We sell equipment to harness makers who still cut, strip, seal and crimp leads on separate bench machines.
We want one automatic wire cut, strip, seal and crimp machine that turns coiled wire into finished single-ended leads.

1. Put a rubber seal and a crimped terminal on one end of each lead, and collect the leads for the operator.
2. Take wire of AWG 28 to 16, up to 2.8 mm over the insulation. Cut 60 mm to 9 m, within 1 mm up to 200 mm and within 0.5 % above that. Strip 2 to 8 mm.
3. Equip it first for 1 mm² wire of 2.3 mm, a seal of 5.4 mm diameter and 7.8 mm length, and an open-barrel terminal 26 mm long on side-feed strip of 12 mm pitch.
4. Make 1,800 leads an hour at 100 mm length, with at least 45 minutes between seal refills.
5. Suit miniature applicators: shut height 135.8 mm, stroke 30 mm, post head 21 mm on a 13.5 mm neck. Crimps need up to 18 kN in the last 0.5 mm.
6. Stay within 1.25 m by 0.85 m of floor, 2.25 m height without the terminal reel, and 500 kg. Leads should be handled 850 to 1,050 mm above the floor.
7. Run indoors from a 220 V single-phase, 16 A supply and shop air of 4 to 6 bar.
8. An emergency stop must cut power and air to everything that cuts or crushes. Nobody may be able to reach the tools while they run.
9. A setter must change wire, seal and terminal types with hand tools, without realigning the machine.
10. We expect 120 machines a year, at a middle price: cost matters, but so does uptime.

The maker has a general machine shop with sheet-metal, welding and assembly departments. It buys castings, heat treatment, coatings, printed parts, electronics and standard components from the usual suppliers.

# The design

**What the lead asks of the machine**

1,800 leads an hour leave 2.0 s for each. The wire end must visit four tools: cut, strip, seal, crimp. Three figures set the sizes:

- **Crimp.** I rate the press at 20 kN for the 18 kN asked. At 0.5 mm before bottom a 15 mm crank stands at 13°, so torque is 20,000 × 0.015 × sin 13° × 1.32 = 89 N m before friction.
- **Cut.** I allow 200 N for AWG 16, an estimate to be tested. It must be there at 4 bar.
- **Wire path.** Wire of 2.8 mm needs fixed bores of 3.2 mm.

**One gripper, four stations in a row**

| Choice | Taken | Rejected, and why |
|---|---|---|
| Moving the lead | One gripper on a straight carriage, 280 mm from cut to crimp | An indexing table needs four grippers, each with its own reach; 2.0 s doesn't call for that. A swing arm covering the same path in 90° has a 178 mm radius, and sets every tool at a different angle |
| Crimp drive | Crank and geared motor | An air cylinder for 18 kN at 4 bar needs 45,000 mm², a 239 mm bore |
| Strip depth | Servo and screw | An air cylinder needs its stop reset for each gauge |
| Laying the lead in the barrels | Sprung gripper slide, pressed down by the ram | A powered vertical axis puts another motor and cable on the moving arm |

The wire line is 950 mm above the floor. All stations stand on a 30 mm steel bed, which weighs 0.815 × 0.716 × 0.030 × 7,850 = 137 kg. Its milled lands stand up through the stainless deck skin, so every station but the wire feed rests on solid plate.

The carriage runs on a 16 mm lead ball screw. Its 1.27 N m servo gives 2π × 1.27 / 0.016 = 499 N before losses. A second axis moves the wire end 40 mm into and out of the tools; crimping needs 32.5 mm.

**Feeding, cutting and stripping**

Two driven 36 mm rollers feed the wire. One full step of a 200-step motor is π × 36 / 200 = 0.57 mm, inside the 1 mm allowed.

A 32 mm cylinder drives the cut-off blade: 804 mm² × 0.4 MPa = 320 N at 4 bar.

Two V blades close on a right- and left-hand screw of 4 mm lead, so 0.1 mm of blade travel is 9° of screw. With an 8 mm strip, the wire end stops 2.5 mm short of the suction hood's back wall.

**Getting a soft seal onto the wire**

A drum and vibrating track sort the seals, and air blows them one at a time down a tube. A shuttle and pin load each into a split holder 40 mm above the wire line, while the gripper is busy elsewhere. The holder drops behind a split funnel that is already shut, and the reach axis pushes the wire through both. Then they open.

I use no mandrel to stretch the seal. That saves a mechanism, but leaves the push force to the gripper and the funnel.

**The press**

A 0.75 kW motor drives the crank through a 14.5:1 worm. At 1,400 rpm one turn takes 0.62 s. Steady torque is 5.1 × 14.5 × 0.8 = 59 N m; pull-out is 2.2 times that, 130 N m. With friction the 20 kN peak comes to an estimated 125 N m, for a few degrees only.

The crankpin's root is the shaft's weakest section. The link's middle is 13 mm from it, so 260 N m on 24.35 mm gives 183 MPa. The undercut's 1.6 mm radius about doubles that, to some 370 MPa with every crimp. This is below yield, but fatigue isn't shown and must be worked out before release.

The link's lower eye has a round seat in the ram to take thrust. The seat has 0.05 mm of radial room and the wrist pin 0.025 mm, so the pin loads first and takes the full force. Its 12 mm hold in the ram is the weak spot: the bore's edge would see about 20,000 / (16 × 12) × (1 + 6 × 17.5 / 12) = 1,000 MPa, where 42CrMo4 this thick yields at about 650. The pin's free end must be ground to 15.8 mm: (16 − 15.8) / 2 = 0.1 mm of room, so the seat loads first.

The gripper brings the lead in 6 mm above its crimped position. A sprung foot on the ram lays it in the barrels before the punches close them. Its 22 N/mm spring is preloaded 16 mm, so it gives 352 N, and 484 N after 6 mm more. The same foot drives the shear that cuts the carrier strip.

**Materials and processes at 120 a year**

| Family | Material and process | What it asks of the shape |
|---|---|---|
| Frame | S235 square tube, sawn and welded | Square cuts, plain joints |
| Cabinet, covers | DC01 and 304 sheet, laser-cut and bent | Bend radii, open corners, welded cheeks where a box is too deep to bend |
| Press frame | Cast iron, moulded in sand, then machined | 1° draft, 6 mm stock, one core with openings for its prints |
| Brackets, carriages | 6061, milled | Inside corners to suit cutters |
| Station columns, feet | S235, milled or laser-cut | Flat faces, holes square to them |
| Punches, anvil, carrier shear | D2, hardened, ground and eroded | Forms that wire or electrode can reach |
| Stripping blades | M2, hardened, eroded and ground | V edge open to the wheel |
| Worm and wheel | Nitrided 31CrMoV9 on CuAl10 | Wheel throated round the worm |
| Seal bin, drum, slug hood | PA12, printed from powder | Free curves, no mould |

Motors, drives, rails, screws, bearings, cylinders, grippers, valves, shock absorbers and controls are bought, except for a small board that switches the valves.

**Building to one wire line**

1. Weld and coat the frame; fit bed, skin and electrical backplate.
2. Build the press aside. Grind its bolster to give the 135.8 mm shut height, then mount press and applicator.
3. Align seal station, stripper, cutter and feed to the wire line.
4. Fit transfer, cover, unloader, mast and console, wiring and piping on the way; then close the panels.

Press, seal station, stripper, cutter and transfer each get two 8 mm pins. Their holes are reamed through foot and bed together in a trial fitting, so a station returns to its place.

**Check against the brief**

| Need | Verdict |
|---|---|
| 1. Sealed, crimped, collected | Provided; seal placement and crimp pull-off to be tested |
| 2. Wire size | The path is 3.2 mm wide, but the rollers push 2.8 mm wire 1 mm off line: to be tested. The seal loader's wire bore is 2.6 mm and the funnel's 2.5 mm, so thicker wire needs another loader and funnel |
| 2. Lengths | At hand-over a 60 mm lead reaches 9.5 mm past the unloading fingers: met. Nothing in the feed limits 9 m, but how such leads lie over the cover and in the tray is to be tested. Accuracy to be tested, as roller slip isn't measured |
| 2. Strip 2 to 8 mm | Room met; grip at 34 N a jaw to be tested |
| 3. First lead | Tools sized for it; to be tested |
| 4. 1,800 an hour | Carriage 0.45, reach 0.47, crank 0.62, feed, cut, strip and fingers 0.27, jaws and guides 0.08: 1.9 s before acceleration and overlap. A timed sequence with both must be worked out, then tested |
| 4. Seal refill | About 2,000 seals, 67 minutes: met by estimate |
| 5. Applicator | 135.8 mm, 30 mm, T-slot 22 mm with 14 mm throat: met |
| 5. 18 kN | **Missed** by the ram's hold on the wrist pin and, with shock, by the worm wheel. Crankpin fatigue is open. To be tested: the motor's pull-out torque with the thrust rubbing on the wider seat, the inverter's overload limit, frame stiffness, wheel life and the seat's wear |
| 6. Size, mass, height | 1,095 × 755 × 2,005 mm, 450 kg, wire at 950 mm: met. **Missed** at the tray, whose floor is at 790 mm, 60 mm below the handling range. The floor must rise to 850 mm, which leaves 100 mm below the wire line |
| 7. Supply | 1,800 W at a power factor of 0.7 draws 12 A: met. The cutter gives 320 N at 4 bar; the jaws' grip at 4 bar is to be tested |
| 8. Stop | Drops the drives' contactor, dumps the air and sets the press brake: met only while the one contactor and one dump valve work. A welded contact or stuck valve would defeat the stop, so each needs a monitored second in series; how long the charge left in the drives keeps them moving is to be tested. Fan, seal drum, seal track and paper winder keep running, and without air the cutter blade and seal lift can sink and the seal holder springs shut. Blade and lift need springs that hold them up without air; the cutter's comes off its 320 N |
| 8. No reach to tools | **Missed.** No tool guard is fitted; the machine must carry one, within the brief's size and mass and interlocked in series with the stop, before use. The tools' run-down, to be measured, decides whether its door must lock |
| 9. Changeover | **Partly missed.** Applicator, punches and stripping blades have located seats. Seal holder, wire funnel and loader are held by screws alone and must be lined up again. They need located seats too, all made to one gauge |
| 10. Middle price, uptime | Not costed: the parts list must be priced for 120 a year. Uptime isn't shown: the lives of wheel, blades and punches must be worked out |

**Trade-offs I accept**

- The worm set fills the room its motor leaves. At 20 kN its flanks reach an estimated 630 MPa of the 660 the bronze bears, and the wheel is a wearing part. That much I accept, but not the shock, which adds a ninth and makes 700 MPa: a larger worm set, and room for it, must be designed.
- Hardened jaws, blades and crimping tools need long erosion times, an estimated half hour to two and a half hours each.
- Large sheet blanks need their edges brushed. The press frame is deburred by hand.

**A reel that can fall**

The terminal reel has one flange only, so it can slide off and fall from nearly 2 m: a second disc must be clamped in front of it.

None of the changes called for here and above is in the model that follows. All of them hold up its release.

design.py (build123d, millimetres) builds the pieces and their assembly, and ends with product, the parts list, where each made piece names the folder of its shop programs. Its other words: bodies: what moves as one, the first standing still; joins: how the copies of a body hold; joints: a tree, each at 0 in the pose drawn; stops: copies that meet at the end of a range; loops: pins that close a linkage; couples: gears, screws, belts and cables; followers: pushed along until they touch; springs: their two ends; order: each copy with the way it comes from, and how far; show: about six seconds of the product at work; slings: cloth or cord fast to two bodies; yearly: how many are made in a year; spec: the ratings, loads, sizes and flows of such a product; drives: what moves each axis; tools: tool points with their payload; harnesses: wires and cables with their ends, holds and runs, cut to length; fills: oil, gas, sand, potting or vacuum in a vessel, not drawn; tolerances: datums, sizes and fits that matter, by piece. Part 1 of 11:

FILE: design.py
"""Automatic wire cut, strip, seal and crimp machine: four stations in a row behind a gripper that carries the lead."""

import math
from collections import namedtuple
from itertools import cycle, product as combinations

from build123d import *


# ---------------------------------------------------------------- main sizes
WIDTH, DEPTH, DECK = 820, 720, 772
WIRE_Z, TOOL_Y = 950, 385  # the wire line, and the plane of the tools
FEED_X, STRIP_X, SEAL_X, CRIMP_X = 595, 528, 447, 315
SOLE = DECK - WIRE_Z  # the deck, seen from the wire line
SHEET, SKIN = 2, 1.5  # cabinet sheet; covers
PLAY, TIGHT, DRIVEN = 0.05, 0.008, 0.025  # a side, where machined pieces slide; on the diameter, at bearing seats and at pressed pins
X_TRAVEL, X_OVER, Y_TRAVEL = 285, 3, 40
JAW_STROKE, DIP, CUT_STROKE, STRIP_STROKE, LIFT_STROKE, LOAD_STROKE = 6, 6, 15, 6, 40, 15
RAM_STROKE, SHUT_HEIGHT, UNLOAD_SWING = 30, 135.8, 80  # miniature applicator
# The change parts are drawn for one lead: 1 mm2 wire, its seal, and an open-barrel terminal on a side-feed strip.
WIRE, STRANDS, SEAL_RIBS, SEAL_NECK = 2.3, 1.3, (5.4, 4), (3.4, 3.8)  # diameter, length
STRIP_THICK, STRIP_PITCH, CARRIER, PILOT_HOLE, TERMINAL_LENGTH, TERMINAL_HEIGHT = 0.3, 12, 4, 1.5, 26, 5

# Each module's pieces are drawn about its datum; a station's is where the wire meets its tool.
X, Y, Z = Vector(1, 0, 0), Vector(0, 1, 0), Vector(0, 0, 1)
CABINET = Location()
FEED, STRIP, SEAL, PRESS = (Pos(x, TOOL_Y, WIRE_Z) for x in (FEED_X, STRIP_X, SEAL_X, CRIMP_X))
TRANSFER = Pos(FEED_X, 220, DECK)  # on the deck, under the ball nut
UNLOADER = Pos(125, 310, WIRE_Z)  # the arm's axis
MAST = Pos(173, 515, 1164)  # the mast's foot
CONSOLE = Pos(-124.5, 98, 829)  # the middle of the face's front edge


# ---------------------------------------------------------------- features
def span(size):
    """From and to; a single number is a width about the middle."""
    return (-size / 2, size / 2) if isinstance(size, (int, float)) else tuple(sorted(size))


def both(value, middle=0):
    return middle - value, middle + value


def grid(*axes):
    """Every combination of the given coordinates."""
    return list(combinations(*(a if isinstance(a, (list, tuple, range)) else (a,) for a in axes)))


def polar(radius, degrees, u=0, v=0):
    return u + radius * math.cos(math.radians(degrees)), v + radius * math.sin(math.radians(degrees))


def lift(axis, u, v, w):
    """The point of a sketch across an axis: (y, z) across X, (x, z) across Y, (x, y) across Z."""
    return Vector(w, u, v) if axis is X else Vector(u, w, v) if axis is Y else Vector(u, v, w)


def on(frame, origin, z_dir=Z, x_dir=None):
    """A place in a frame: the piece's origin, and where its z and x point."""
    x_dir = x_dir if x_dir is not None else Y if abs(z_dir.X) > 0.9 else X
    return frame * Location(Plane(origin, x_dir=x_dir, z_dir=z_dir))


def spot(frame, *point):
    """A point of a frame, in the machine's coordinates."""
    return [round(c, 3) for c in (frame * Pos(*point)).position]


def rect(u, v, radius=0):
    (u0, u1), (v0, v1) = span(u), span(v)
    return [(u0, v0, radius), (u1, v0, radius), (u1, v1, radius), (u0, v1, radius)]


def chamfered(u, v, cut):
    (u0, u1), (v0, v1) = span(u), span(v)
    return [(u0 + cut, v0), (u1 - cut, v0), (u1, v0 + cut), (u1, v1 - cut), (u1 - cut, v1), (u0 + cut, v1), (u0, v1 - cut), (u0, v0 + cut)]


def hexagon(flats, u=0, v=0):
    return [polar(flats / math.sqrt(3), 60 * k, u, v) for k in range(6)]


def mirrored(half):
    """An outline that is symmetric about u = 0, from its right half."""
    return half + [(-p[0], *p[1:]) for p in reversed(half) if p[0]]


def beside(path, offset):
    """The line that runs parallel to a path, on its left."""
    points = [Vector(p[0], p[1]) for p in path]
    normals = [Z.cross(b - a).normalized() for a, b in zip(points, points[1:])]
    pairs = zip(normals[:1] + normals, normals + normals[-1:])
    return [tuple(p + (m + n) * (offset / (1 + m.dot(n))))[:2] for p, (m, n) in zip(points, pairs)]


def widened(outline, gap):
    """An anticlockwise outline of corners (u, v, radius), moved outward."""
    return [(*corner, p[2]) for corner, p in zip(beside([outline[-1], *outline, outline[0]], -gap)[1:-1], outline)]


def folded(path, thickness):
    """Section of a bent sheet that lies left of the path (right, if negative). Inside radius: one thickness, or a corner's third number."""
    near, far, t = [p[:2] for p in path], beside(path, thickness), abs(thickness)
    for k in range(1, len(path) - 1):
        a, b, c = (Vector(p[0], p[1]) for p in path[k - 1:k + 2])
        radius, toward = path[k][2] if len(path[k]) > 2 else t, (b - a).cross(c - b).Z * thickness > 0
        near[k], far[k] = (*near[k], radius + t * toward), (*far[k], radius + t * (not toward))
    return near + far[::-1]


def rounded_edges(corners, radii, closed=True):
    """Lines through the corners, with a tangent arc at each that has a radius."""
    edges, ends = [], []
    for k, (p, radius) in enumerate(zip(corners, radii)):
        if not radius:
            ends.append((p, p, None))
            continue
        m, n = (corners[k - 1] - p).normalized(), (corners[(k + 1) % len(corners)] - p).normalized()
        half = math.acos(m.dot(n)) / 2
        leg, crown = radius / math.tan(half), p + (m + n).normalized() * (radius / math.sin(half) - radius)
        ends.append((p + m * leg, p + n * leg, crown))
    for (start, end, crown), following in zip(ends, ends[1:] + ends[:1] * closed):
        if crown is not None:
            edges.append(Edge.make_three_point_arc(start, crown, end))
        if (following[0] - end).length > 1e-5:
            edges.append(Edge.make_line(end, following[0]))
    return edges


def sketch(axis, outline, level):
    """A face across an axis, from corners (u, v) or (u, v, radius)."""
    return Face(Wire(rounded_edges([lift(axis, *p[:2], level) for p in outline], [p[2] if len(p) > 2 else 0 for p in outline])))


def pad(axis, outline, length, mode=Mode.ADD):
    start, end = span(length)
    extrude(sketch(axis, outline, start), end - start, dir=axis, mode=mode)


def pocket(axis, outline, length):
    pad(axis, outline, length, Mode.SUBTRACT)


def trim(corners, depth=10):
    """Cuts a flat polygon out of a slanted sheet, square to it."""
    extrude(Face(Wire.make_polygon(corners)), depth, both=True, mode=Mode.SUBTRACT)


def block(x, y, z, mode=Mode.ADD):
    (x0, x1), (y0, y1), (z0, z1) = span(x), span(y), span(z)
    with Locations((x0, y0, z0)):
        Box(x1 - x0, y1 - y0, z1 - z0, align=Align.MIN, mode=mode)


def notch(x, y, z):
    block(x, y, z, Mode.SUBTRACT)


def pattern(places, size, mode=Mode.SUBTRACT):
    """Slots, or ribs, of one size about the given middles."""
    with Locations(*places):
        Box(*size, mode=mode)


def boss(axis, diameter, length, *centres, mode=Mode.ADD):
    start, end = span(length)
    with Locations(*[Plane(lift(axis, u, v, (start + end) / 2), z_dir=axis) for u, v in centres or [(0, 0)]]):
        Cylinder(diameter / 2, end - start, mode=mode)


def bore(axis, diameter, length, *centres):
    boss(axis, diameter, length, *centres, mode=Mode.SUBTRACT)


def turn(profile, axis=Z, centre=(0, 0), mode=Mode.ADD):
    """Revolves corners (diameter, position along the axis[, radius])."""
    corners = [lift(axis, centre[0] + p[0] / 2, centre[1], p[1]) for p in profile]
    face = Face(Wire(rounded_edges(corners, [p[2] if len(p) > 2 else 0 for p in profile])))
    revolve(face, Axis(lift(axis, *centre, 0), axis), mode=mode)


def stepped(start, *steps, hole=0, edge=0):
    """Profile of a shaft or bush from (diameter, end[, radius at that end]) steps; edge chamfers both ends."""
    corners, at = [], start
    for diameter, end, *radius in steps:
        corners += [(diameter, at), (diameter, end, *radius)]
        at = end
    if edge:
        way, (first, _), (last, _) = math.copysign(edge, at - start), corners[0], corners[-1]
        corners = [(first - 2 * edge, start), (first, start + way), *corners[1:-1], (last, at - way), (last - 2 * edge, at)]
    return [(hole, start), *corners, (hole, at)]


Undercut = namedtuple("Undercut", "radius depth width")
SMALL_UNDERCUT, UNDERCUT, WIDE_UNDERCUT = Undercut(0.6, 0.3, 2.5), Undercut(1, 0.2, 2.5), Undercut(1.6, 0.3, 4)  # DIN 509, form E


def undercut(profile, d, shoulder, form):
    """A shaft's profile, with the rounded groove in which the wheel runs out where the seat d meets its shoulder."""
    k = profile.index((d, shoulder))
    side = 1 if profile[k + 1][0] == d else -1
    way, floor, ramp = math.copysign(1, profile[k + side][1] - shoulder), d - 2 * form.depth, form.depth / math.tan(math.radians(15))
    groove = [(floor, shoulder, form.radius), (floor, shoulder + way * (form.width - ramp)), (d, shoulder + way * form.width)]
    return profile[:k] + groove[::side] + profile[k + 1:]


def bend_rod(points, radius, diameter, hole=0):
    """Rod or tube along straights through the points, with bends of one radius."""
    path = Wire(rounded_edges([Vector(p) for p in points], [0, *[radius] * (len(points) - 2), 0], closed=False))
    plane = Plane(points[0], z_dir=Vector(points[1]) - Vector(points[0]))
    sweep(Face(Wire.make_circle(diameter / 2, plane), [Wire.make_circle(hole / 2, plane)] if hole else None), path)


def copies(piece, places):
    return [place * piece for place in places]


# ---------------------------------------------------------------- screws
CAP, BUTTON, SET = "Cap screw", "Button screw", "Set screw"
STANDARD = {CAP: "ISO4762", BUTTON: "ISO7380", SET: "ISO4026"}
Thread = namedtuple("Thread", "pitch clearance cap counterbore key button")
METRIC = {3: Thread(0.5, 3.4, 5.5, 6, 2.5, 5.7), 4: Thread(0.7, 4.5, 7, 8, 3, 7.6), 5: Thread(0.8, 5.5, 8.5, 10, 4, 9.5),
          6: Thread(1, 6.6, 10, 11, 5, 10.5), 8: Thread(1.25, 9, 13, 15, 6, 14), 10: Thread(1.5, 11, 16, 18, 8, 17.5)}
PIN, FASTENINGS = (4, 16), []


class Screws:
    """A pattern of like screws. way: where the shanks point; seats: under the heads; grip: what they clamp; sunk: counterbore depth."""

    def __init__(self, head, d, length, frames, way, seats, grip=0, sunk=0, body="frame"):
        self.head, self.d, self.length, self.grip, self.sunk = head, d, length, grip, sunk
        frames = frames if isinstance(frames, list) else [frames]
        self.places = [on(frame, seat, -way) for frame in frames for seat in seats]
        self.bodies = [name for name in (body if isinstance(body, list) else [body] * len(frames)) for _ in seats]
        self.name = f"{head} M{d}x{length}"
        before = len(screw_places(head, d, length))
        self.copies = [f"{self.name}-{before + k + 1}" for k in range(len(self.places))]
        FASTENINGS.append(self)

    def holes(self, place, diameter, start, end):
        with Locations(*[place.inverse() * p * Pos(0, 0, -(start + end) / 2) for p in self.places]):
            Cylinder(diameter / 2, end - start, mode=Mode.SUBTRACT)

    def threads(self, place, count=None):
        """The tapped holes that a bought unit at this place has for the screws."""
        ends = [(place.inverse() * p) for p in self.places[:count]]
        return [thread(self.d, spot(p, 0, 0, -self.grip), spot(p, 0, 0, -self.length - 0.5)) for p in ends]


def screw_places(head, d, length):
    return [p for s in FASTENINGS if (s.head, s.d, s.length) == (head, d, length) for p in s.places]


def thread(d, start, end, male=False, pitch=None):
    return {"male": male, "d": d, "pitch": pitch or METRIC[d].pitch, "from": list(start), "to": list(end)}


def drill(place, *patterns):
    """Clearance holes and counterbores, in the piece that stands at this place."""
    for s in patterns:
        s.holes(place, METRIC[s.d].clearance, 0, s.grip)
        if s.sunk:
            s.holes(place, METRIC[s.d].counterbore, -s.sunk, 0)


def tap(place, *patterns, pitches=3):
    """Tapped holes, so many pitches deeper than the screws' tips."""
    for s in patterns:
        s.holes(place, s.d, s.grip - s.sunk * (s.head == SET), s.length + pitches * METRIC[s.d].pitch * (s.head != SET))


def relief(d, pitch):
    """Diameter and width of the groove in which a thread runs out."""
    return round(d - 1.5 * pitch, 1), 2 * pitch


def stud(d, tip, shoulder, pitch=None):
    """Steps of a thread from its tip, with the relief before its shoulder."""
    neck, width = relief(d, pitch or METRIC[d].pitch)
    return (d, shoulder + math.copysign(width, tip - shoulder)), (neck, shoulder)


def make_screw(head, d, length):
    size, lead = METRIC[d], min(0.12 * d, 0.6)
    top = {CAP: d, BUTTON: 0.55 * d, SET: 0}[head]
    crown = {CAP: [(d, 0), (size.cap, 0), (size.cap, 0.9 * d), (0.9 * size.cap, d)], SET: [(d, 0)],
             BUTTON: [(d, 0), (size.button, 0), (size.button, 0.15 * top), (0.9 * size.button, 0.4 * top), (0.66 * size.button, 0.8 * top), (0.42 * size.button, top)]}[head]
    with BuildPart() as part:
        turn([(0, -length), (d - 2 * lead, -length), (d, lead - length), *crown, (0, top)])
        pocket(Z, hexagon(size.key if head == CAP else 0.5 * d), (top - (0.55 if head == CAP else 0.35) * d, top))
    return part.part


def screws(head, d, length):
    return copies(make_screw(head, d, length), screw_places(head, d, length))


def make_nut(d, flats, height):
    with BuildPart() as part:
        pad(Z, hexagon(flats), (0, height))
        cone = 0.06 * flats
        turn([(d, 0), (flats, 0), (1.16 * flats, cone), (1.16 * flats, height - cone), (flats, height), (d, height)], mode=Mode.INTERSECT)
    return part.part


def make_flange_nut():
    with BuildPart() as part:
        add(make_nut(5, 8, 5))
        turn([(5, 0), (11.8, 0), (11.8, 1), (8, 1.8), (5, 1.8)])
    return part.part


def make_dowel(d, length):
    with BuildPart() as part:
        turn(stepped(0, (d, length), edge=d / 10))
    return part.part


def make_ring(inside, outside, length):
    with BuildPart() as part:
        turn(stepped(0, (outside, length), hole=inside))
    return part.part


def make_insert(d, length):
    with BuildPart() as part:
        turn(stepped(-length, (d + 1, 0), hole=d))
    return part.part


# ---------------------------------------------------------------- bought drive parts, to catalogue sizes
BEARINGS = {"608": (8, 22, 7), "6001": (12, 28, 8), "6006": (30, 55, 13), "6205": (25, 52, 15), "22208": (40, 80, 23)}


def make_inner_ring(number):
    d, outside, width = BEARINGS[number]
    rim, corner = d + 0.32 * (outside - d), 0.3 if d < 15 else 0.6 if d < 20 else 1
    with BuildPart() as part:
        turn([(d, corner), (d + 2 * corner, 0), (rim, 0), (rim, width), (d + 2 * corner, width), (d, width - corner)])
    return part.part


def make_outer_ring(number):
    d, outside, width = BEARINGS[number]
    return make_ring(d + 0.32 * (outside - d) + 0.6, outside, width)


Guide = namedtuple("Guide", "width height pitch screw sunk top block_width block_length across along gap")
MINI_12 = Guide(12, 8, 25, 3, 4.5, 13, 27, 45, 20, 20, 3)  # mini rail 12, long block
MINI_15 = Guide(15, 10, 40, 3, 4.5, 16, 32, 42, 25, 20, 4)  # mini rail 15
RAIL_15 = Guide(15, 15, 60, 4, 5.3, 28, 34, 61, 26, 26, 4.3)  # rail 15, square block


def rail_holes(guide, length):
    count = int((length - 12) // guide.pitch) + 1
    return [(k - (count - 1) / 2) * guide.pitch for k in range(count)]


def rail_screws(guide, length, places, screw_length, body="frame"):
    floor = guide.height - guide.sunk
    return Screws(CAP, guide.screw, screw_length, places, -Z, grid(rail_holes(guide, length), 0, floor), floor, body=body)


def block_screws(guide, places, length, grip, sunk, body):
    return Screws(CAP, guide.screw, length, places, -Z, grid(both(guide.along / 2), both(guide.across / 2), guide.top + grip), grip, sunk, body)


def block_threads(guide):
    return [thread(guide.screw, (x, y, guide.top), (x, y, guide.top - guide.screw - 1.5)) for x, y in grid(both(guide.along / 2), both(guide.across / 2))]


def rail_section(guide, play=0):
    half, top = guide.width / 2 + play, guide.height + play
    return mirrored([(half, 0), (half, top - 4.2), (half - 1.2, top - 3), (half, top - 1.8), (half, top)])


def make_rail(guide, length):
    """Along x, its foot on z = 0."""
    centres = grid(rail_holes(guide, length), 0)
    with BuildPart() as part:
        pad(X, rail_section(guide), length)
        bore(Z, guide.screw + 0.5, (0, guide.height), *centres)
        bore(Z, {3: 6, 4: 7.5}[guide.screw], (guide.height - guide.sunk, guide.height), *centres)
    return part.part


def make_rail_block(guide):
    steel = guide.along + 10
    with BuildPart() as part:
        block(steel, guide.block_width, (guide.gap, guide.top))
        block(guide.block_length, guide.block_width - 1, (guide.gap, guide.top - 0.5))  # end caps and wipers
        pocket(X, rail_section(guide, PLAY), guide.block_length)
        bore(Z, guide.screw, (guide.top - guide.screw - 1.5, guide.top), *grid(both(guide.along / 2), both(guide.across / 2)))
    return part.part


Motor = namedtuple("Motor", "side holes hole flange spigot proud shaft reach")
SERVO_60 = Motor(60, 24.75, 5.5, 6, 50, 3, 14, 30)  # servo 60
NEMA_23 = Motor(57, 23.57, 5, 5, 38.1, 1.6, 8, 21)  # NEMA 23
NEMA_17 = Motor(42, 15.5, 3, 0, 22, 2, 8, 104)  # NEMA 17; its shaft is the lead screw
GEAR_MOTOR = Motor(60, 24, 4, 0, 20, 2, 8, 24)
MOTOR_THREAD = 7


def motor_holes(motor):
    return grid(both(motor.holes), both(motor.holes))


def motor_threads(motor):
    return [thread(motor.hole, (x, y, 0), (x, y, -MOTOR_THREAD)) for x, y in motor_holes(motor)]


def make_motor(motor, length, encoder=0):
    """Flange face on z = 0, shaft toward +z."""
    with BuildPart() as part:
        pad(Z, chamfered(motor.side, motor.side, 2), (encoder - length, 0))
        if encoder:
            pad(Z, chamfered(0.8 * motor.side, 0.8 * motor.side, 3), (-length, encoder - length))
        if motor.flange:  # the corners are relieved for the screws' heads
            pattern(grid(both(motor.holes + 5), both(motor.holes + 5), -(length + motor.flange) / 2), (20, 20, length - motor.flange))
        boss(Z, motor.spigot, (0, motor.proud))
        bore(Z, motor.hole, (-MOTOR_THREAD, 0), *motor_holes(motor))
        turn(stepped(-26, (motor.shaft + 10.4, -5.8), (motor.shaft + 0.2, motor.proud)), mode=Mode.SUBTRACT)
    return part.part


def make_geared_stepper():
    """A NEMA 17 motor on a planetary gear, whose flange is NEMA 23."""
    size, gear, length = NEMA_23, 35, 69
    with BuildPart() as part:
        pad(Z, chamfered(size.side, size.side, 2), (-size.flange, 0))
        boss(Z, NEMA_17.side - 1, (-gear, -size.flange))
        pad(Z, chamfered(NEMA_17.side, NEMA_17.side, 3), (-length, -gear))
        boss(Z, size.spigot, (0, size.proud))
        bore(Z, size.hole, (-size.flange, 0), *motor_holes(size))
        turn(stepped(-26, (size.shaft + 10.4, -5.8), (size.shaft + 0.2, size.proud)), mode=Mode.SUBTRACT)
    return part.part


def make_motor_shaft(motor, flat=15):
    with BuildPart() as part:
        turn(stepped(-25.8, (motor.shaft + 10, -6), (motor.shaft, motor.reach), edge=0.5))
        if flat:
            notch((motor.shaft / 2 - 0.5, motor.shaft), motor.shaft, (motor.reach - flat, motor.reach))
    return part.part


def coupling_screws(size, place, body):
    outside, length = size
    return Screws(CAP, 3, 10, place, Y, grid(0.35 * outside, -4, (length / 6, 5 * length / 6)), 4.5, 9, body)


def make_coupling(size, lower, upper, place, clamps):
    """Disc coupling: two slit clamping hubs and the flexing pack between them."""
    (outside, length), third = size, size[1] / 3
    with BuildPart() as part:
        turn(stepped(0, (outside, third), (outside - 5, third + 2), (outside, 2 * third - 2), (outside - 5, 2 * third), (outside, length), edge=0.5))
        bore(Z, lower, (0, length / 2))
        bore(Z, upper, (length / 2, length))
        pattern(grid(outside / 2, 0, (third / 2, length - third / 2)), (outside, 1, third + 4))
        drill(place, clamps)
        tap(place, clamps)
    return part.part


AirCylinder = namedtuple("AirCylinder", "bore stroke width depth length rod reach stud stud_length holes spare", defaults=[0])  # spare: stroke left at each end
CYLINDER_10 = AirCylinder(10, LOAD_STROKE, 22, 14, 30, 4, 9, 3, 5, grid(both(7.5), 0))
CYLINDER_20 = AirCylinder(20, LIFT_STROKE, 36, 36, 70, 10, 17, 6, 10, [(12.75, 12.75), (-12.75, -12.75)], 2.5)
CYLINDER_32 = AirCylinder(32, CUT_STROKE, 44, 44, 38, 12, 5, 6, 10, [(17, 17), (-17, -17)])
PISTON, CYLINDER_HEAD = 5, 6


def make_cylinder(size):
    """Compact air cylinder: front face on z = 0, rod toward +z."""
    with BuildPart() as part:
        pad(Z, rect(size.width, size.depth, size.depth / 10), (-size.length, 0))
        turn(stepped(-CYLINDER_HEAD - size.stroke - 2 * size.spare - PISTON, (size.bore, -CYLINDER_HEAD), (size.rod + 0.1, 0)), mode=Mode.SUBTRACT)
        bore(Z, *((3.4, (-size.length, 0)) if size.bore == 10 else (5, (-12, 0))), *size.holes)
    return part.part


def make_piston_rod(size):
    back = -CYLINDER_HEAD - size.stroke - size.spare
    with BuildPart() as part:
        turn(stepped(back - PISTON, (size.bore - 0.1, back), (size.rod, size.reach), (size.stud, size.reach + size.stud_length)))
    return part.part


def cylinder_threads(size):
    return [thread(5, (x, y, 0), (x, y, -12)) for x, y in size.holes]


def rod_threads(size):
    return [thread(size.stud, (0, 0, size.reach), (0, 0, size.reach + size.stud_length), male=True)]


Gripper = namedtuple("Gripper", "body guide tip screw mount finger finger_width holes stroke")  # body and guide: width, depth, top; the fingers are drawn open
GRIPPER_16 = Gripper((30.6, 23.6, 42.5), (48, 16, 50), 67, 4, both(11), (13.45, 18.45), 8, (56, 63), JAW_STROKE)  # parallel gripper 16, long stroke: 26.9 open, 14.9 shut
GRIPPER_10 = Gripper((23, 16.4, 37), (29, 12, 43), 56, 3, both(8), (7.5, 11.5), 5, (47, 53), 2)  # parallel gripper 10
FINGER_PLATE = 3.5  # thickness of what is screwed to a finger


def make_gripper(size):
    """It stands on z = 0, and opens along x."""
    (*body, shoulder), (*guide, top), neck = size.body, size.guide, size.finger_width / 2 + PLAY
    with BuildPart() as part:
        pad(Z, rect(*body, 2), (0, shoulder))
        block(*guide, (shoulder, top))
        for side in (-1, 1):
            way = (side * (size.finger[0] - 2 - size.stroke), side * (size.finger[1] + 1))
            pocket(X, mirrored([(neck + 2, top - 5 - PLAY), (neck + 2, top - 2 + PLAY), (neck, top - 2 + PLAY), (neck, top)]), way)
        bore(Z, size.screw, (0, 2 * size.screw + 1), *grid(size.mount, 0))
    return part.part


def make_gripper_finger(size):
    top = size.guide[2]
    with BuildPart() as part:
        block((size.finger[0] - 2, size.finger[1] + 1), size.finger_width + 4, (top - 5, top - 2))
        block(size.finger, size.finger_width, (top - 2, size.tip))
        bore(X, 3, size.finger, *grid(0, size.holes))
    return part.part


def gripper_threads(size):
    return [thread(size.screw, (x, 0, 0), (x, 0, 2 * size.screw + 1)) for x in size.mount]


def finger_threads(size):
    return [thread(3, (size.finger[1], 0, z), (size.finger[0], 0, z)) for z in size.holes]


def finger_screws(size, places, bodies):
    return Screws(CAP, 3, 8, places, -X, grid(size.finger[1] + FINGER_PLATE, 0, size.holes), FINGER_PLATE, body=bodies)


def make_spacer(d, flats, length):
    """Hexagon spacer, its stud below z = 0."""
    with BuildPart() as part:
        pad(Z, hexagon(flats), (0, length))
        boss(Z, d, (-2 * d, 0))
        bore(Z, d, (length - 3 * d, length))
    return part.part


def spacer_threads(d, length):
    return [thread(d, (0, 0, 0), (0, 0, -2 * d), male=True), thread(d, (0, 0, length), (0, 0, length - 3 * d))]


SENSOR_HOLES, SENSOR_HIGH, SENSOR_SEAT, TIE_BRIDGE = grid((-10, -2), 0), 7, 5, 5


def make_tie_mount():
    """Stuck on at z = 0; the cable lies along x."""
    with BuildPart() as part:
        pad(Z, rect(20, 20, 2), (0, 1.5))
        block(10, 8, (1.5, TIE_BRIDGE))
        notch(5, 8, (1.5, 3.5))
    return part.part


def make_sensor():
    """Flat inductive switch, on z = 0, its face toward +z at x = 9."""
    with BuildPart() as part:
        pad(Z, rect((-14, 14), 12, 1.5), (0, SENSOR_HIGH))
        bore(Z, 3.4, (0, SENSOR_HIGH), *SENSOR_HOLES)
        bore(Z, 6, (SENSOR_SEAT, SENSOR_HIGH), *SENSOR_HOLES)
    return part.part


FORK_THICK, FORK_HOLES, FORK_BACK, ROUND_SENSOR = 10, grid(0, both(7)), -5, (8, 22)


def make_fork_barrier():
    """On z = 0, its arms along x."""
    with BuildPart() as part:
        pad(Z, rect((FORK_BACK, 40), 26, 2), (0, FORK_THICK))
        pocket(Z, rect((9, 45), 12, 2), (0, FORK_THICK))
        bore(Z, 3.4, (0, FORK_THICK), *FORK_HOLES)
    return part.part


def make_round_sensor():
    """Inductive switch M8 x 1, its face on z = 0."""
    with BuildPart() as part:
        turn(stepped(-ROUND_SENSOR[1], (ROUND_SENSOR[0], 0), edge=0.4))
    return part.part


def sensor_screws(places, body="frame"):
    return Screws(BUTTON, 3, 10, places, -Z, [(x, y, SENSOR_SEAT) for x, y in SENSOR_HOLES], SENSOR_SEAT, body=body)


# ---------------------------------------------------------------- cabinet
WALL_LOW, WALL_TOP, RECESS = 70, 760, 40
FRONT_LINE = [(0, WALL_TOP), (0, 646), (RECESS, 601), (RECESS, 158), (0, 119), (0, WALL_LOW)]  # band, panel, plinth
TUBE, TUBE_WALL, FOOT_PLATE, BED_PAD, BED = 50, 4, 16, 12, 30
BED_TOP = DECK - SHEET
BASE_Z, TOP_Z = WALL_LOW + FOOT_PLATE + TUBE / 2, BED_TOP - BED - BED_PAD - TUBE / 2
SIDE_X = both(WIDTH / 2 - SHEET - TUBE / 2, WIDTH / 2)
RAIL_Y = (30, DEPTH - SHEET)
RAIL_MIDDLE, RAIL_LENGTH = sum(RAIL_Y) / 2, RAIL_Y[1] - RAIL_Y[0]
CROSS_Y = (75, 297, RAIL_Y[1] - TUBE / 2)
LEG_LENGTH, MID_Z, UPRIGHT_X = TOP_Z - BASE_Z - TUBE, (TOP_Z + BASE_Z) / 2, both(325, WIDTH / 2)
FEET = grid(both(373, WIDTH / 2), both(329, RAIL_MIDDLE))
BED_PADS = grid(SIDE_X, both(299, RAIL_MIDDLE)) + grid(SIDE_X, RAIL_MIDDLE)
BASE_RAILS, TOP_RAILS = ([Pos(x, RAIL_MIDDLE, z) * Rot(0, 0, a) for x, a in zip(SIDE_X, (0, 180))] for z in (BASE_Z, TOP_Z))
UPRIGHTS = [Pos(x, CROSS_Y[1], MID_Z) for x in UPRIGHT_X]
RIGHT_WALL = Pos(WIDTH - SHEET, 0, 0)
EDGE_X, TAB, TAB_THICK = both(WIDTH / 2 - 14, WIDTH / 2), 24, 4
WINDOW_Y, WINDOW_Z, WINDOW_CUT, PANE = (430, 572), (155, 650), 18, 3
GRILLE, GRILLE_Y, FAN_Y, FAN_Z, FAN, FAN_THICK, FAN_HOLES = 152, 146, 162, 400, 120, 38, 52.5
GRILLES = [on(CABINET, (0, GRILLE_Y, FAN_Z), -X, Y), on(CABINET, (WIDTH, GRILLE_Y, FAN_Z), X, Y)]
AIR_INLET, GROMMET, SPARE_HOLES = (162, 155), (206, 157), [(192, 240), (114, 281), (114, 234), (114, 121)]
ISOLATOR, MAINS_GLAND = (180, 600), (200, 200)
AIR_PORT, GROMMET_PLACE = (on(CABINET, (0, *at), -X) for at in (AIR_INLET, GROMMET))
ISOLATOR_PLACE, GLAND_PLACE = (on(CABINET, (WIDTH, *at), X) for at in (ISOLATOR, MAINS_GLAND))
BEHIND_WALL = Pos(0, 0, -SHEET) * Rot(180, 0, 0)
SCRAP_BIN, SCRAP_BOX, SCRAP_VENT, SCRAP_VENT_AT = Pos(480, 410, BASE_Z - TUBE / 2), (200, 150, 160), 60, (50, 25)
SCRAP_PIPE, SCRAP_PIPE_END = 14, SCRAP_BIN.position.Z + SCRAP_BOX[2] - 8  # two hoses, for slugs and for the spent carrier
ELBOW_X, ELBOW_Y, ELBOW_PLATE, CABLE_Z, CABLE_WAY = -45, 160, 6, 666, 22
DOOR_X, DOOR_Z, DOOR_GAP, HINGE_LEAF = both(320, WIDTH / 2), both(257, MID_Z), 2, 6
DOOR_WIDTH, DOOR_HEIGHT = (DOOR_X[1] - DOOR_X[0]) / 2 - 1.75 * DOOR_GAP, DOOR_Z[1] - DOOR_Z[0] - 2 * DOOR_GAP
DOORS = [Pos(DOOR_X[0] + DOOR_GAP, DEPTH, MID_Z), Pos(DOOR_X[1] - DOOR_GAP, DEPTH, MID_Z) * Rot(0, 180, 0)]
HINGES = [door * Pos(-DOOR_GAP / 2, HINGE_LEAF, z) for door in DOORS for z in both(180)]
HANDLES = [door * Pos(DOOR_WIDTH - 35, 0, 0) for door in DOORS]
LOCK, LOCK_DEPTH, LOCK_INSET, LOCK_SWING = 19, 12.1, 22, 90  # cam locks: the doors open only with the key
LOCKS = [on(door, (DOOR_WIDTH - 120, 0, side * (DOOR_HEIGHT / 2 - LOCK_INSET)), Y, Z * side) for door in DOORS for side in (1, -1)]
CATCHES = [Pos(x, DEPTH - SHEET, DOOR_Z[0]) for x in both(60, WIDTH / 2)]
CABLE_HOLES, CABLE_HOLE = [(256, 648), (447, 648), (528, 540), (690, 560), (540, 115), (745, 220), (213, 648), (400, 648), (528, 600), (250, 572)], 30  # the last lies under the press
BED_WAY = CABLE_HOLE + 4  # clears the grommet's lip
CABLE_BAR, CABLE_BAR_AT = (SIDE_X[1] - SIDE_X[0] + 20, 30, 4), Pos(WIDTH / 2, 500, TOP_Z - TUBE / 2)  # the cables are tied under it, clear of the rear doors
LANDS = [  # the bed stands up through the skin under press, seal station and stripper; under the cut-off head; under the transfer
    [(168, 370, 6), (396, 370, 6), (396, 416, 10), (559, 416, 6), (559, 486, 6), (499, 486, 10), (499, 628, 6), (168, 628, 6)],
    rect((703, 766), (417, 487), 6), [(247, 135, 6), (659, 135, 6), (659, 174, 10), (703, 174, 6), (703, 266, 6), (659, 266, 10), (659, 283, 6), (247, 283, 6)]]
LAND_GAP, BED_EYES, BED_EYE = 1, grid(both(320, WIDTH / 2), both(270, DEPTH / 2)), (12, 22)  # M12, for eye bolts
# Each station is aligned and screwed down; then its pin holes are drilled and reamed through foot and bed together, and eased in the foot, so that it lifts off
DOWEL, DOWEL_LENGTH, DOWEL_SUNK = 8, 28, 18


def front_screws(segment, heights):
    """A screw near each edge of a front panel, square to that part of the front line."""
    (y0, z0), (y1, z1) = FRONT_LINE[segment:segment + 2]
    seats = [(x, y0 + (y1 - y0) * (z - z0) / (z1 - z0), z) for z in heights for x in EDGE_X]
    return Screws(BUTTON, 4, 8, CABINET, Vector(0, z0 - z1, y1 - y0).normalized(), seats, SHEET)


S_BAND_TOP = Screws(BUTTON, 4, 8, CABINET, Y, grid((*EDGE_X, WIDTH / 2), 0, 748), SHEET)
S_BAND, S_PANEL, S_PLINTH_TOP, S_PLINTH = front_screws(1, [623]), front_screws(2, [560, 197]), front_screws(3, [139]), front_screws(4, [85])
TABS = [p * Pos(0, 0, -SHEET) for s in (S_BAND, S_PANEL, S_PLINTH_TOP, S_PLINTH) for p in s.places]
S_BED = Screws(CAP, 8, 25, CABINET, -Z, [(x, y, BED_TOP - 16) for x, y in BED_PADS], BED - 16, 16)
S_SKIN = Screws(BUTTON, 4, 8, CABINET, -Z, [(EDGE_X[1], 15, DECK), *grid(EDGE_X, DEPTH - 15, DECK)], SHEET)
S_WINDOW = Screws(BUTTON, 3, 6, CABINET, X, grid(-PANE, (WINDOW_Y[0] + 13, WINDOW_Y[1] - 13), (WINDOW_Z[0] + 13, WINDOW_Z[1] - 13)), PANE)
S_FAN = Screws(CAP, 4, 45, CABINET, -X, grid(SHEET + FAN_THICK, both(FAN_HOLES, FAN_Y), both(FAN_HOLES, FAN_Z)), FAN_THICK + SHEET)
S_OUTLET = Screws(BUTTON, 4, 8, CABINET, X, grid(WIDTH - SHEET, both(FAN_HOLES, FAN_Y), both(FAN_HOLES, FAN_Z)), SHEET)
S_ELBOW_TOP = Screws(CAP, 6, 16, CABINET, X, grid(-ELBOW_PLATE, both(52, ELBOW_Y), 706), ELBOW_PLATE + SHEET)
S_ELBOW_LOW = Screws(CAP, 6, 16, CABINET, X, grid(-ELBOW_PLATE, both(52, ELBOW_Y), 643), ELBOW_PLATE + SHEET)
S_HINGE_WALL = Screws(CAP, 4, 8, HINGES, -Y, grid(-16, 2 - HINGE_LEAF, both(15)), 2 + SHEET, 4)
S_HINGE_DOOR = Screws(CAP, 4, 8, HINGES, -Y, grid(16, 2 - HINGE_LEAF, both(15)), 2 + SHEET, 4, ["left door"] * 2 + ["right door"] * 2)
WELD_NUT = (4, 9, 3.5)  # thread, flats, height
HINGE_NUTS = [p * Pos(0, 0, -s.grip - WELD_NUT[2]) for s in (S_HINGE_WALL, S_HINGE_DOOR) for p in s.places]
S_HANDLES = [Screws(BUTTON, 4, 8, place, Y, grid(0, -SHEET, both(48)), SHEET, body=body) for place, body in zip(HANDLES, ("left door", "right door"))]
S_CATCH = Screws(BUTTON, 4, 8, CATCHES, -Y, grid(both(15), SHEET, -7), SHEET)
S_ISOLATOR = Screws(CAP, 4, 16, CABINET, -X, grid(WIDTH + 6, both(18, ISOLATOR[0]), both(18, ISOLATOR[1])), 6 + SHEET)


def frame_tube(axis, length):
    pad(axis, rect(TUBE, TUBE, 2 * TUBE_WALL), length)
    pocket(axis, rect(TUBE - 2 * TUBE_WALL, TUBE - 2 * TUBE_WALL, TUBE_WALL), length)


def make_base_rail():
    with BuildPart() as part:
        frame_tube(Y, RAIL_LENGTH)
        bore(Z, 18, (-TUBE, 0), *[(x - SIDE_X[0], y - RAIL_MIDDLE) for x, y in FEET[:2]])  # room for the feet's studs
    return part.part


def make_top_rail():
    with BuildPart() as part:
        frame_tube(Y, RAIL_LENGTH)
        tap(TOP_RAILS[0], S_ELBOW_TOP)
    return part.part


def make_cross_rail():
    with BuildPart() as part:
        frame_tube(X, SIDE_X[1] - SIDE_X[0] - TUBE)
    return part.part


def make_leg():
    with BuildPart() as part:
        frame_tube(Z, LEG_LENGTH)
    return part.part


def make_cable_bar():
    length, width, thick = CABLE_BAR
    with BuildPart() as part:
        block(length, width, (-thick, 0))
        pattern(grid(range(-290, 291, 20), 0, -thick / 2), (10, 6, thick))  # a tie goes through two slots
    return part.part


def make_upright():
    with BuildPart() as part:
        frame_tube(Z, LEG_LENGTH)
        tap(UPRIGHTS[0], S_BACKPLATE)
    return part.part


def make_foot_plate():
    with BuildPart() as part:
        block(60, 30, (0, FOOT_PLATE))
        bore(Z, 16, (0, FOOT_PLATE))  # M16
    return part.part


def make_bed_pad():
    with BuildPart() as part:
        block(30, 60, (0, BED_PAD))
        bore(Z, S_BED.d, (0, BED_PAD))  # M8
    return part.part


def make_panel_tab():
    with BuildPart() as part:
        block(TAB, TAB, (-TAB_THICK, 0))
        bore(Z, S_PANEL.d, (-TAB_THICK, 0))  # M4
    return part.part


def make_floor_pan():
    with BuildPart() as part:
        block((SIDE_X[0], SIDE_X[1]), (CROSS_Y[0] - 8, CROSS_Y[2] - 12), (BASE_Z - TUBE / 2 - SHEET, BASE_Z - TUBE / 2))
    return part.part


def side_wall():
    edge = beside(FRONT_LINE, SHEET)
    pad(X, [edge[0], (*edge[1], 3), *edge[2:4], (*edge[4], 3), edge[5], (DEPTH, WALL_LOW), (DEPTH, WALL_TOP)], (0, SHEET))
    bore(X, FAN - 8, (0, SHEET), (FAN_Y, FAN_Z))


def make_left_wall():
    lap = 14
    with BuildPart() as part:
        side_wall()
        pocket(X, chamfered((WINDOW_Y[0] + lap, WINDOW_Y[1] - lap), (WINDOW_Z[0] + lap, WINDOW_Z[1] - lap), WINDOW_CUT), (0, SHEET))
        bore(X, CABLE_WAY, (0, SHEET), (ELBOW_Y, CABLE_Z))
        bore(X, 13.5, (0, SHEET), AIR_INLET)
        bore(X, 16, (0, SHEET), GROMMET)
        bore(X, 5, (0, SHEET), *SPARE_HOLES)
        drill(CABINET, S_FAN, S_ELBOW_TOP, S_ELBOW_LOW)
        tap(CABINET, S_WINDOW)
    return part.part


def make_right_wall():
    with BuildPart() as part:
        side_wall()
        bore(X, 10, (0, SHEET), ISOLATOR)
        bore(X, 16.5, (0, SHEET), MAINS_GLAND)
        drill(RIGHT_WALL, S_OUTLET, S_ISOLATOR)
    return part.part


def make_rear_wall():
    with BuildPart() as part:
        block((SHEET, WIDTH - SHEET), (DEPTH - SHEET, DEPTH), (WALL_LOW, WALL_TOP))
        notch(DOOR_X, (DEPTH - SHEET, DEPTH), DOOR_Z)
        drill(CABINET, S_HINGE_WALL)
        drill(CABINET, S_CATCH)
    return part.part


def make_top_band():
    with BuildPart() as part:
        pad(X, folded(FRONT_LINE[:3], SHEET), (0, WIDTH))
        drill(CABINET, S_BAND_TOP, S_BAND)
    return part.part


def make_front_panel():
    top, low, flange, free = FRONT_LINE[2][1] - 0.5, FRONT_LINE[3][1] + 0.5, 20, TUBE + 3 * SHEET
    with BuildPart() as part:
        pad(X, folded([(RECESS + flange, top), (RECESS, top), (RECESS, low), (RECESS + flange, low)], SHEET), (free, WIDTH - free))  # flanges
        for edge, inward in ((0, 1), (WIDTH, -1)):
            block((edge, edge + inward * (free - SHEET)), (RECESS, RECESS + SHEET), (low, top))
            block((edge, edge + inward * free), (RECESS, RECESS + SHEET), (low + 2.5 * SHEET, top - 2.5 * SHEET))
        drill(CABINET, S_PANEL)
    return part.part


def make_plinth():
    with BuildPart() as part:
        pad(X, folded(FRONT_LINE[3:], SHEET), (0, WIDTH))
        drill(CABINET, S_PLINTH_TOP, S_PLINTH)
    return part.part


def deck_openings(way, length):
    bore(Z, way, length, *CABLE_HOLES)
    bore(Z, SUCTION + 2, length, *[spot(collar, 0, 0, 0)[:2] for collar in COLLARS])


def dowel_holes(place, dowels, length, d=DOWEL):
    bore(Z, d, length, *[spot(place.inverse() * dowel, 0, 0, 0)[:2] for dowel in dowels])


def make_bed_plate():
    edge, low = SHEET + 0.5, BED_TOP - BED
    with BuildPart() as part:
        block((edge, WIDTH - edge), (SHEET, DEPTH - edge), (low, BED_TOP))
        chamfer(part.edges().group_by(Axis.Z)[-1], SHEET)
        for land in LANDS:
            pad(Z, land, (BED_TOP, DECK))
        deck_openings(BED_WAY, (low, DECK))
        dowel_holes(CABINET, station_dowels(), (low, DECK), DOWEL - DRIVEN)
        drill(CABINET, S_BED)
        tap(CABINET, S_BAND_TOP, *skin_screws(), *land_screws())
        bore(Z, 8, (BED_TOP - 20, BED_TOP), *[(FEED_X + x, TOOL_Y + y) for x, y in TABLE_POSTS])  # M8
        bore(Z, BED_EYE[0], (BED_TOP - BED_EYE[1], BED_TOP), *BED_EYES)
    return part.part


def make_deck_skin():
    lip, bend = WALL_TOP + 1, 2 * SHEET
    with BuildPart() as part:
        pad(X, folded([(0, lip), (0, DECK), (DEPTH, DECK), (DEPTH, lip)], -SHEET), (bend, WIDTH - bend))
        pad(Y, folded([(0, lip), (0, DECK), (WIDTH, DECK), (WIDTH, lip)], -SHEET), (bend, DEPTH - bend))
        deck_openings(CABLE_HOLE, (BED_TOP, DECK))
        for land in LANDS:
            pocket(Z, widened(land, LAND_GAP), (BED_TOP, DECK))
        drill(CABINET, *skin_screws())
        bore(Z, 9, (BED_TOP, DECK), *[(FEED_X + x, TOOL_Y + y) for x, y in TABLE_POSTS])
    return part.part


def skin_screws():
    return S_SKIN, S_COVER_BAR, S_MOTOR_COVER, S_CHAIN_FOOT, S_COLLAR


def land_screws():
    return S_TRANSFER, S_FOOT_BLOCK, S_SEAL_FOOT, S_PRESS_FOOT


def station_dowels():
    return PRESS_DOWELS + SEAL_DOWELS + FOOT_DOWELS + TRANSFER_DOWELS


def dowels_at(frames, sole, *centres):
    return [frame * Pos(x, y, sole - DOWEL_SUNK) for frame in frames for x, y in centres]


def make_window():
    with BuildPart() as part:
        pad(X, chamfered(WINDOW_Y, WINDOW_Z, WINDOW_CUT - 4), (-PANE, 0))
        drill(CABINET, S_WINDOW)
    return part.part


def make_door():
    flange = 16
    with BuildPart() as part:
        pad(Z, folded([(0, -flange), (0, 0), (DOOR_WIDTH, 0), (DOOR_WIDTH, -flange)], -SHEET), DOOR_HEIGHT)
        drill(DOORS[0], S_HINGE_DOOR)
        drill(DOORS[0], S_HANDLES[0])
        bore(Y, LOCK + 0.2, (-SHEET, 0), *[spot(DOORS[0].inverse() * lock, 0, 0, 0)[::2] for lock in LOCKS[:2]])
    return part.part


def hinge_leaf(side):
    block((side * (HINGE_LEAF + 0.2), side * 24), (-HINGE_LEAF, 0), 50)
    for z in ([(-25, -10.2), (10.2, 25)] if side < 0 else [20]):
        block((0, side * 8), (-HINGE_LEAF, 0), z)
        boss(Z, 2 * HINGE_LEAF - 0.4, z)


def make_hinge_wall_leaf():
    with BuildPart() as part:
        hinge_leaf(-1)
        boss(Z, 5, 50)
        drill(HINGES[0], S_HINGE_WALL)
    return part.part


def make_hinge_door_leaf():
    with BuildPart() as part:
        hinge_leaf(1)
        bore(Z, 5.1, 50)
        drill(HINGES[0], S_HINGE_DOOR)
    return part.part


def make_door_handle():
    with BuildPart() as part:
        bend_rod([(0, 0, -48), (0, 28, -48), (0, 28, 48), (0, 0, 48)], 10, 8)
        tap(HANDLES[0], S_HANDLES[0], pitches=1)
    return part.part


def make_door_catch():
    with BuildPart() as part:
        pad(Y, rect(44, (-13, 16), 2), (-14, 0))
        tap(CATCHES[0], S_CATCH)
    return part.part


def make_lock_housing():
    with BuildPart() as part:
        turn(stepped(-12, (LOCK, 0), (24, 3), hole=12.1, edge=0.5))
    return part.part


def make_lock_barrel():
    with BuildPart() as part:
        turn(stepped(-LOCK_DEPTH, (12, 3.1), (15, 4)))
        notch(8, 1.5, (-2, 4))  # for the key
    return part.part


def make_lock_tongue():
    """Cranked; it lies behind the rear wall."""
    root, tip = -LOCK_DEPTH - SHEET, -2 * SHEET - 0.1
    with BuildPart() as part:
        pad(Y, folded([(-8, root), (17, root), (17, tip), (LOCK_INSET + 12, tip)], SHEET), 16)
    return part.part


FOOT, FOOT_PAD, FOOT_STUD = 76, 6, 100


def make_levelling_foot():
    with BuildPart() as part:
        turn([(0, FOOT_PAD), (FOOT, FOOT_PAD), (FOOT, 13, 3), (30, 32), (16, 32), (16, FOOT_STUD - 1), (14, FOOT_STUD), (0, FOOT_STUD)])
        pad(Z, hexagon(19), (32, 42))
    return part.part


def make_foot_pad():
    with BuildPart() as part:
        turn([(0, 0), (FOOT - 2, 0), (FOOT, 1), (FOOT, FOOT_PAD), (0, FOOT_PAD)])
    return part.part


def make_grille():
    """Filter grille, on the wall at z = 0, its louvres along x."""
    thick, count, pitch = 8, 17, 7.8
    with BuildPart() as part:
        pad(Z, rect(GRILLE, GRILLE, 4), (0, thick))
        chamfer(part.edges().group_by(Axis.Z)[-1], 2)
        notch(GRILLE - 20, 96, (0, 3))  # room for the mat
        louvres = [(0, (k - (count - 1) / 2) * pitch, thick) for k in range(count)]
        pattern(louvres, (GRILLE - 24, pitch / 2, 4))
        pattern([p for p in louvres if abs(p[1]) < 45], (GRILLE - 24, pitch / 2, 2 * thick))
        tap(GRILLES[0], S_FAN, pitches=2)
    return part.part


def make_fan():
    with BuildPart() as part:
        pad(X, rect(FAN, FAN, 6), (0, FAN_THICK))
        bore(X, FAN - 6, (0, FAN_THICK))
        boss(X, 50, (0, FAN_THICK))
        pattern([Pos(FAN_THICK / 2, 0, 0) * Rot(72 * k, 0, 0) * Pos(0, 0, 40) * Rot(0, 0, 35) for k in range(5)], (1.5, 30, 36), Mode.ADD)
        bore(X, 4.5, (0, FAN_THICK), *grid(both(FAN_HOLES), both(FAN_HOLES)))
    return part.part


def make_air_coupling():
    """Bulkhead quick coupling, G1/4."""
    with BuildPart() as part:
        turn(stepped(-14, (13.16, 0), (20, 14), (24, 30), (17, 38), hole=8, edge=0.5))
        pad(Z, hexagon(22), (0, 7))
        bore(Z, 8, (0, 7))
    return part.part

def open_grommet(hole, sheet, way):
    turn(stepped(-1.5, (hole + 1.4, 0), (hole, sheet), (hole + 6, sheet + 2), hole=way))


def make_deck_grommet():
    with BuildPart() as part:
        open_grommet(CABLE_HOLE, SHEET, CABLE_HOLE - 3)
    return part.part


def make_grommet():
    with BuildPart() as part:
        turn(stepped(-SHEET - 1.5, (17.2, -SHEET), (16, 0), (21, 2), hole=9))
    return part.part


def make_gland():  # M16
    with BuildPart() as part:
        turn(stepped(-8, (16, 0), (19, 3.5), (15.2, 5.5), (21.2, 20), (17, 25), hole=9))
    return part.part


def make_isolator():
    """Behind the wall at z = 0."""
    with BuildPart() as part:
        pad(Z, rect(52, 52, 3), (-55, 0))
        bore(Z, 4, (-10, 0), *grid(both(18), both(18)))
    return part.part


def make_isolator_handle():
    with BuildPart() as part:
        pad(Z, rect(64, 64, 5), (0, 6))
        boss(Z, 40, (6, 14))
        pad(Z, rect(11, 40, 4), (14, 28))
        bore(Z, 4.5, (0, 6), *grid(both(18), both(18)))
    return part.part


# ---------------------------------------------------------------- electrics and air, on the backplate
PLATE_THICK, DIN_LENGTH, DIN_LOW, DUCT_FLOOR = 3, 450, 7.5, 3.5
BACKPLATE = Pos(WIDTH / 2, CROSS_Y[1] - TUBE / 2 - PLATE_THICK, MID_Z)  # on its front face, midway between its screws
BACKPLATE_REAR = BACKPLATE * Pos(0, PLATE_THICK, 0) * Rot(0, 0, 180)
DUCT_LENGTH, DUCT, DUCT_Z, SLOT, SLOT_PITCH = 600, 30, (305, 135, -130), 12, 20
RAIL_Z, DRIVE_Z, CABLE_GAP = (220, -188), -3, (580, -226)  # the drives have 50 of air above and 40 below; the gap under the plate: width, upper edge
PLATE_Z = (-262.5, DUCT_Z[0] + DUCT / 2)
DIN_RAILS = [BACKPLATE * Pos(x, 0, z) for x, z in zip((80, -70), RAIL_Z)]
DUCTS = [BACKPLATE * Pos(0, 0, z) for z in DUCT_Z]
VALVE_BOARD, BOARD_SIZE, BOARD_HOLES, BOARD_LIFT, BOARD = BACKPLATE * Pos(-230, 0, RAIL_Z[0]), (120, 90), grid(both(55), both(40)), 10, 1.6
BOARD_PLUGS = {"J1": (30, -30), "J2": (-10, -30), "J3": (-10, 30), "J4": (36, 30)}  # supply, controller, valve island, dump valve
Device = namedtuple("Device", "size places")  # width, height, depth


def on_plate(face, size, z, *xs):
    return Device(size, [face * Pos(x, 0, z) for x in xs])


def on_rail(rail, size, x):
    return on_plate(BACKPLATE, size, RAIL_Z[rail], x)


BREAKER, CONTACTOR, SMALL_BREAKER = on_rail(0, (36, 84, 76), 280), on_rail(0, (45, 78, 86), 230), on_rail(0, (36, 84, 76), 180)
SUPPLY_24, SAFETY_RELAY, CONTROLLER = on_rail(0, (40, 100, 110), 130), on_rail(0, (45, 99, 114), 80), on_rail(0, (190, 90, 80), -40)
TERMINALS, EARTH_TERMINALS, TERMINAL_PITCH = on_rail(1, (300, 48, 46), -140), on_rail(1, (60, 48, 46), 120), 5
INVERTER, SERVO_DRIVES = on_plate(BACKPLATE, (72, 145, 130), DRIVE_Z, -250), on_plate(BACKPLATE, (45, 145, 140), DRIVE_Z, -170, -110)
STEPPER_DRIVES, SUPPLY_48 = on_plate(BACKPLATE, (34, 104, 76), DRIVE_Z, -10, 30, 70), on_plate(BACKPLATE, (50, 145, 115), DRIVE_Z, 150)
MAINS_FILTER = on_plate(BACKPLATE, (55, 80, 45), DRIVE_Z, 250)
VALVES, AIR_SET = on_plate(BACKPLATE_REAR, (208, 90, 62), 165, 160), on_plate(BACKPLATE_REAR, (130, 60, 64), -17, 205)
SENSOR_BOX, SENSOR_SOCKETS = on_plate(BACKPLATE_REAR, (44, 140, 22), 120, -205), grid(both(10), range(-55, 56, 22))
EAR, EAR_THICK, VALVE_STATIONS = 12, 3, [(k - 4.5) * 19 for k in range(10)]
VALVE_PORTS, SHARED_VALVES, Y_FITTING = (-22, -6), (2, 6), (5, 22)  # guide and seal holder open together; so do the seal's jet and its ejector
Y_FITTINGS = [on(VALVES.places[0], (VALVE_STATIONS[k], -VALVES.size[2], VALVE_PORTS[0]), -Y) for k in SHARED_VALVES]
LIFT_VALVE, BLOW_VALVES = 4, (6, 7, 8)  # seal jet, slug ejector and nozzle have 3/2 valves, with one outlet
THROTTLES = [on(VALVES.places[0], (VALVE_STATIONS[LIFT_VALVE], -VALVES.size[2], z), -Y, Z * side) for z, side in zip(VALVE_PORTS, (-1, 1))]
BACKPLATE_WAYS, WAY_GROMMET = [(-57, 30), (200, -10)], 28  # servo cable and hoses; sensor trunk


def ear_screws(device):
    return Screws(CAP, 4, 8, device.places, Y, grid(0, -EAR_THICK, both((device.size[1] + EAR) / 2)), EAR_THICK)


S_BACKPLATE = Screws(CAP, 5, 16, BACKPLATE, Y, grid(both(UPRIGHT_X[1] - WIDTH / 2), 0, both(238)), PLATE_THICK)
S_DIN = Screws(BUTTON, 4, 8, DIN_RAILS, Y, grid((-218, 90, 218), -1, 0), 1)
S_DUCT = Screws(BUTTON, 3, 6, DUCTS, Y, grid((-270, 0, 270), -DUCT_FLOOR, 0), DUCT_FLOOR)
S_DEVICES = [ear_screws(d) for d in (INVERTER, SERVO_DRIVES, STEPPER_DRIVES, SUPPLY_48, MAINS_FILTER, VALVES, AIR_SET, SENSOR_BOX)]
BOARD_SPACERS = [on(VALVE_BOARD, (x, 0, z), -Y) for x, z in BOARD_HOLES]
S_BOARD = Screws(BUTTON, 3, 6, VALVE_BOARD, Y, [(x, -BOARD_LIFT - BOARD, z) for x, z in BOARD_HOLES], BOARD)


def make_backplate():
    with BuildPart() as part:
        pad(Y, rect(696, PLATE_Z, 5), (0, PLATE_THICK))
        pocket(Y, rect(CABLE_GAP[0], (-280, CABLE_GAP[1]), 10), (0, PLATE_THICK))  # ways for cables and hoses
        bore(Y, WAY_GROMMET, (0, PLATE_THICK), *BACKPLATE_WAYS)
        drill(BACKPLATE, S_BACKPLATE)
        tap(BACKPLATE, S_DIN, S_DUCT, *S_DEVICES)
        bore(Y, 3, (0, PLATE_THICK), *[spot(BACKPLATE.inverse() * VALVE_BOARD, x, 0, z)[::2] for x, z in BOARD_HOLES])  # M3
    return part.part


def make_din_rail():  # DIN rail 35 x 7.5
    with BuildPart() as part:
        pad(X, folded([(1 - DIN_LOW, 17.5), (1 - DIN_LOW, 13.5, 0.5), (0, 13.5, 0.5), (0, -13.5, 0.5), (1 - DIN_LOW, -13.5, 0.5), (1 - DIN_LOW, -17.5)], -1), DIN_LENGTH)
        drill(DIN_RAILS[0], S_DIN)
    return part.part
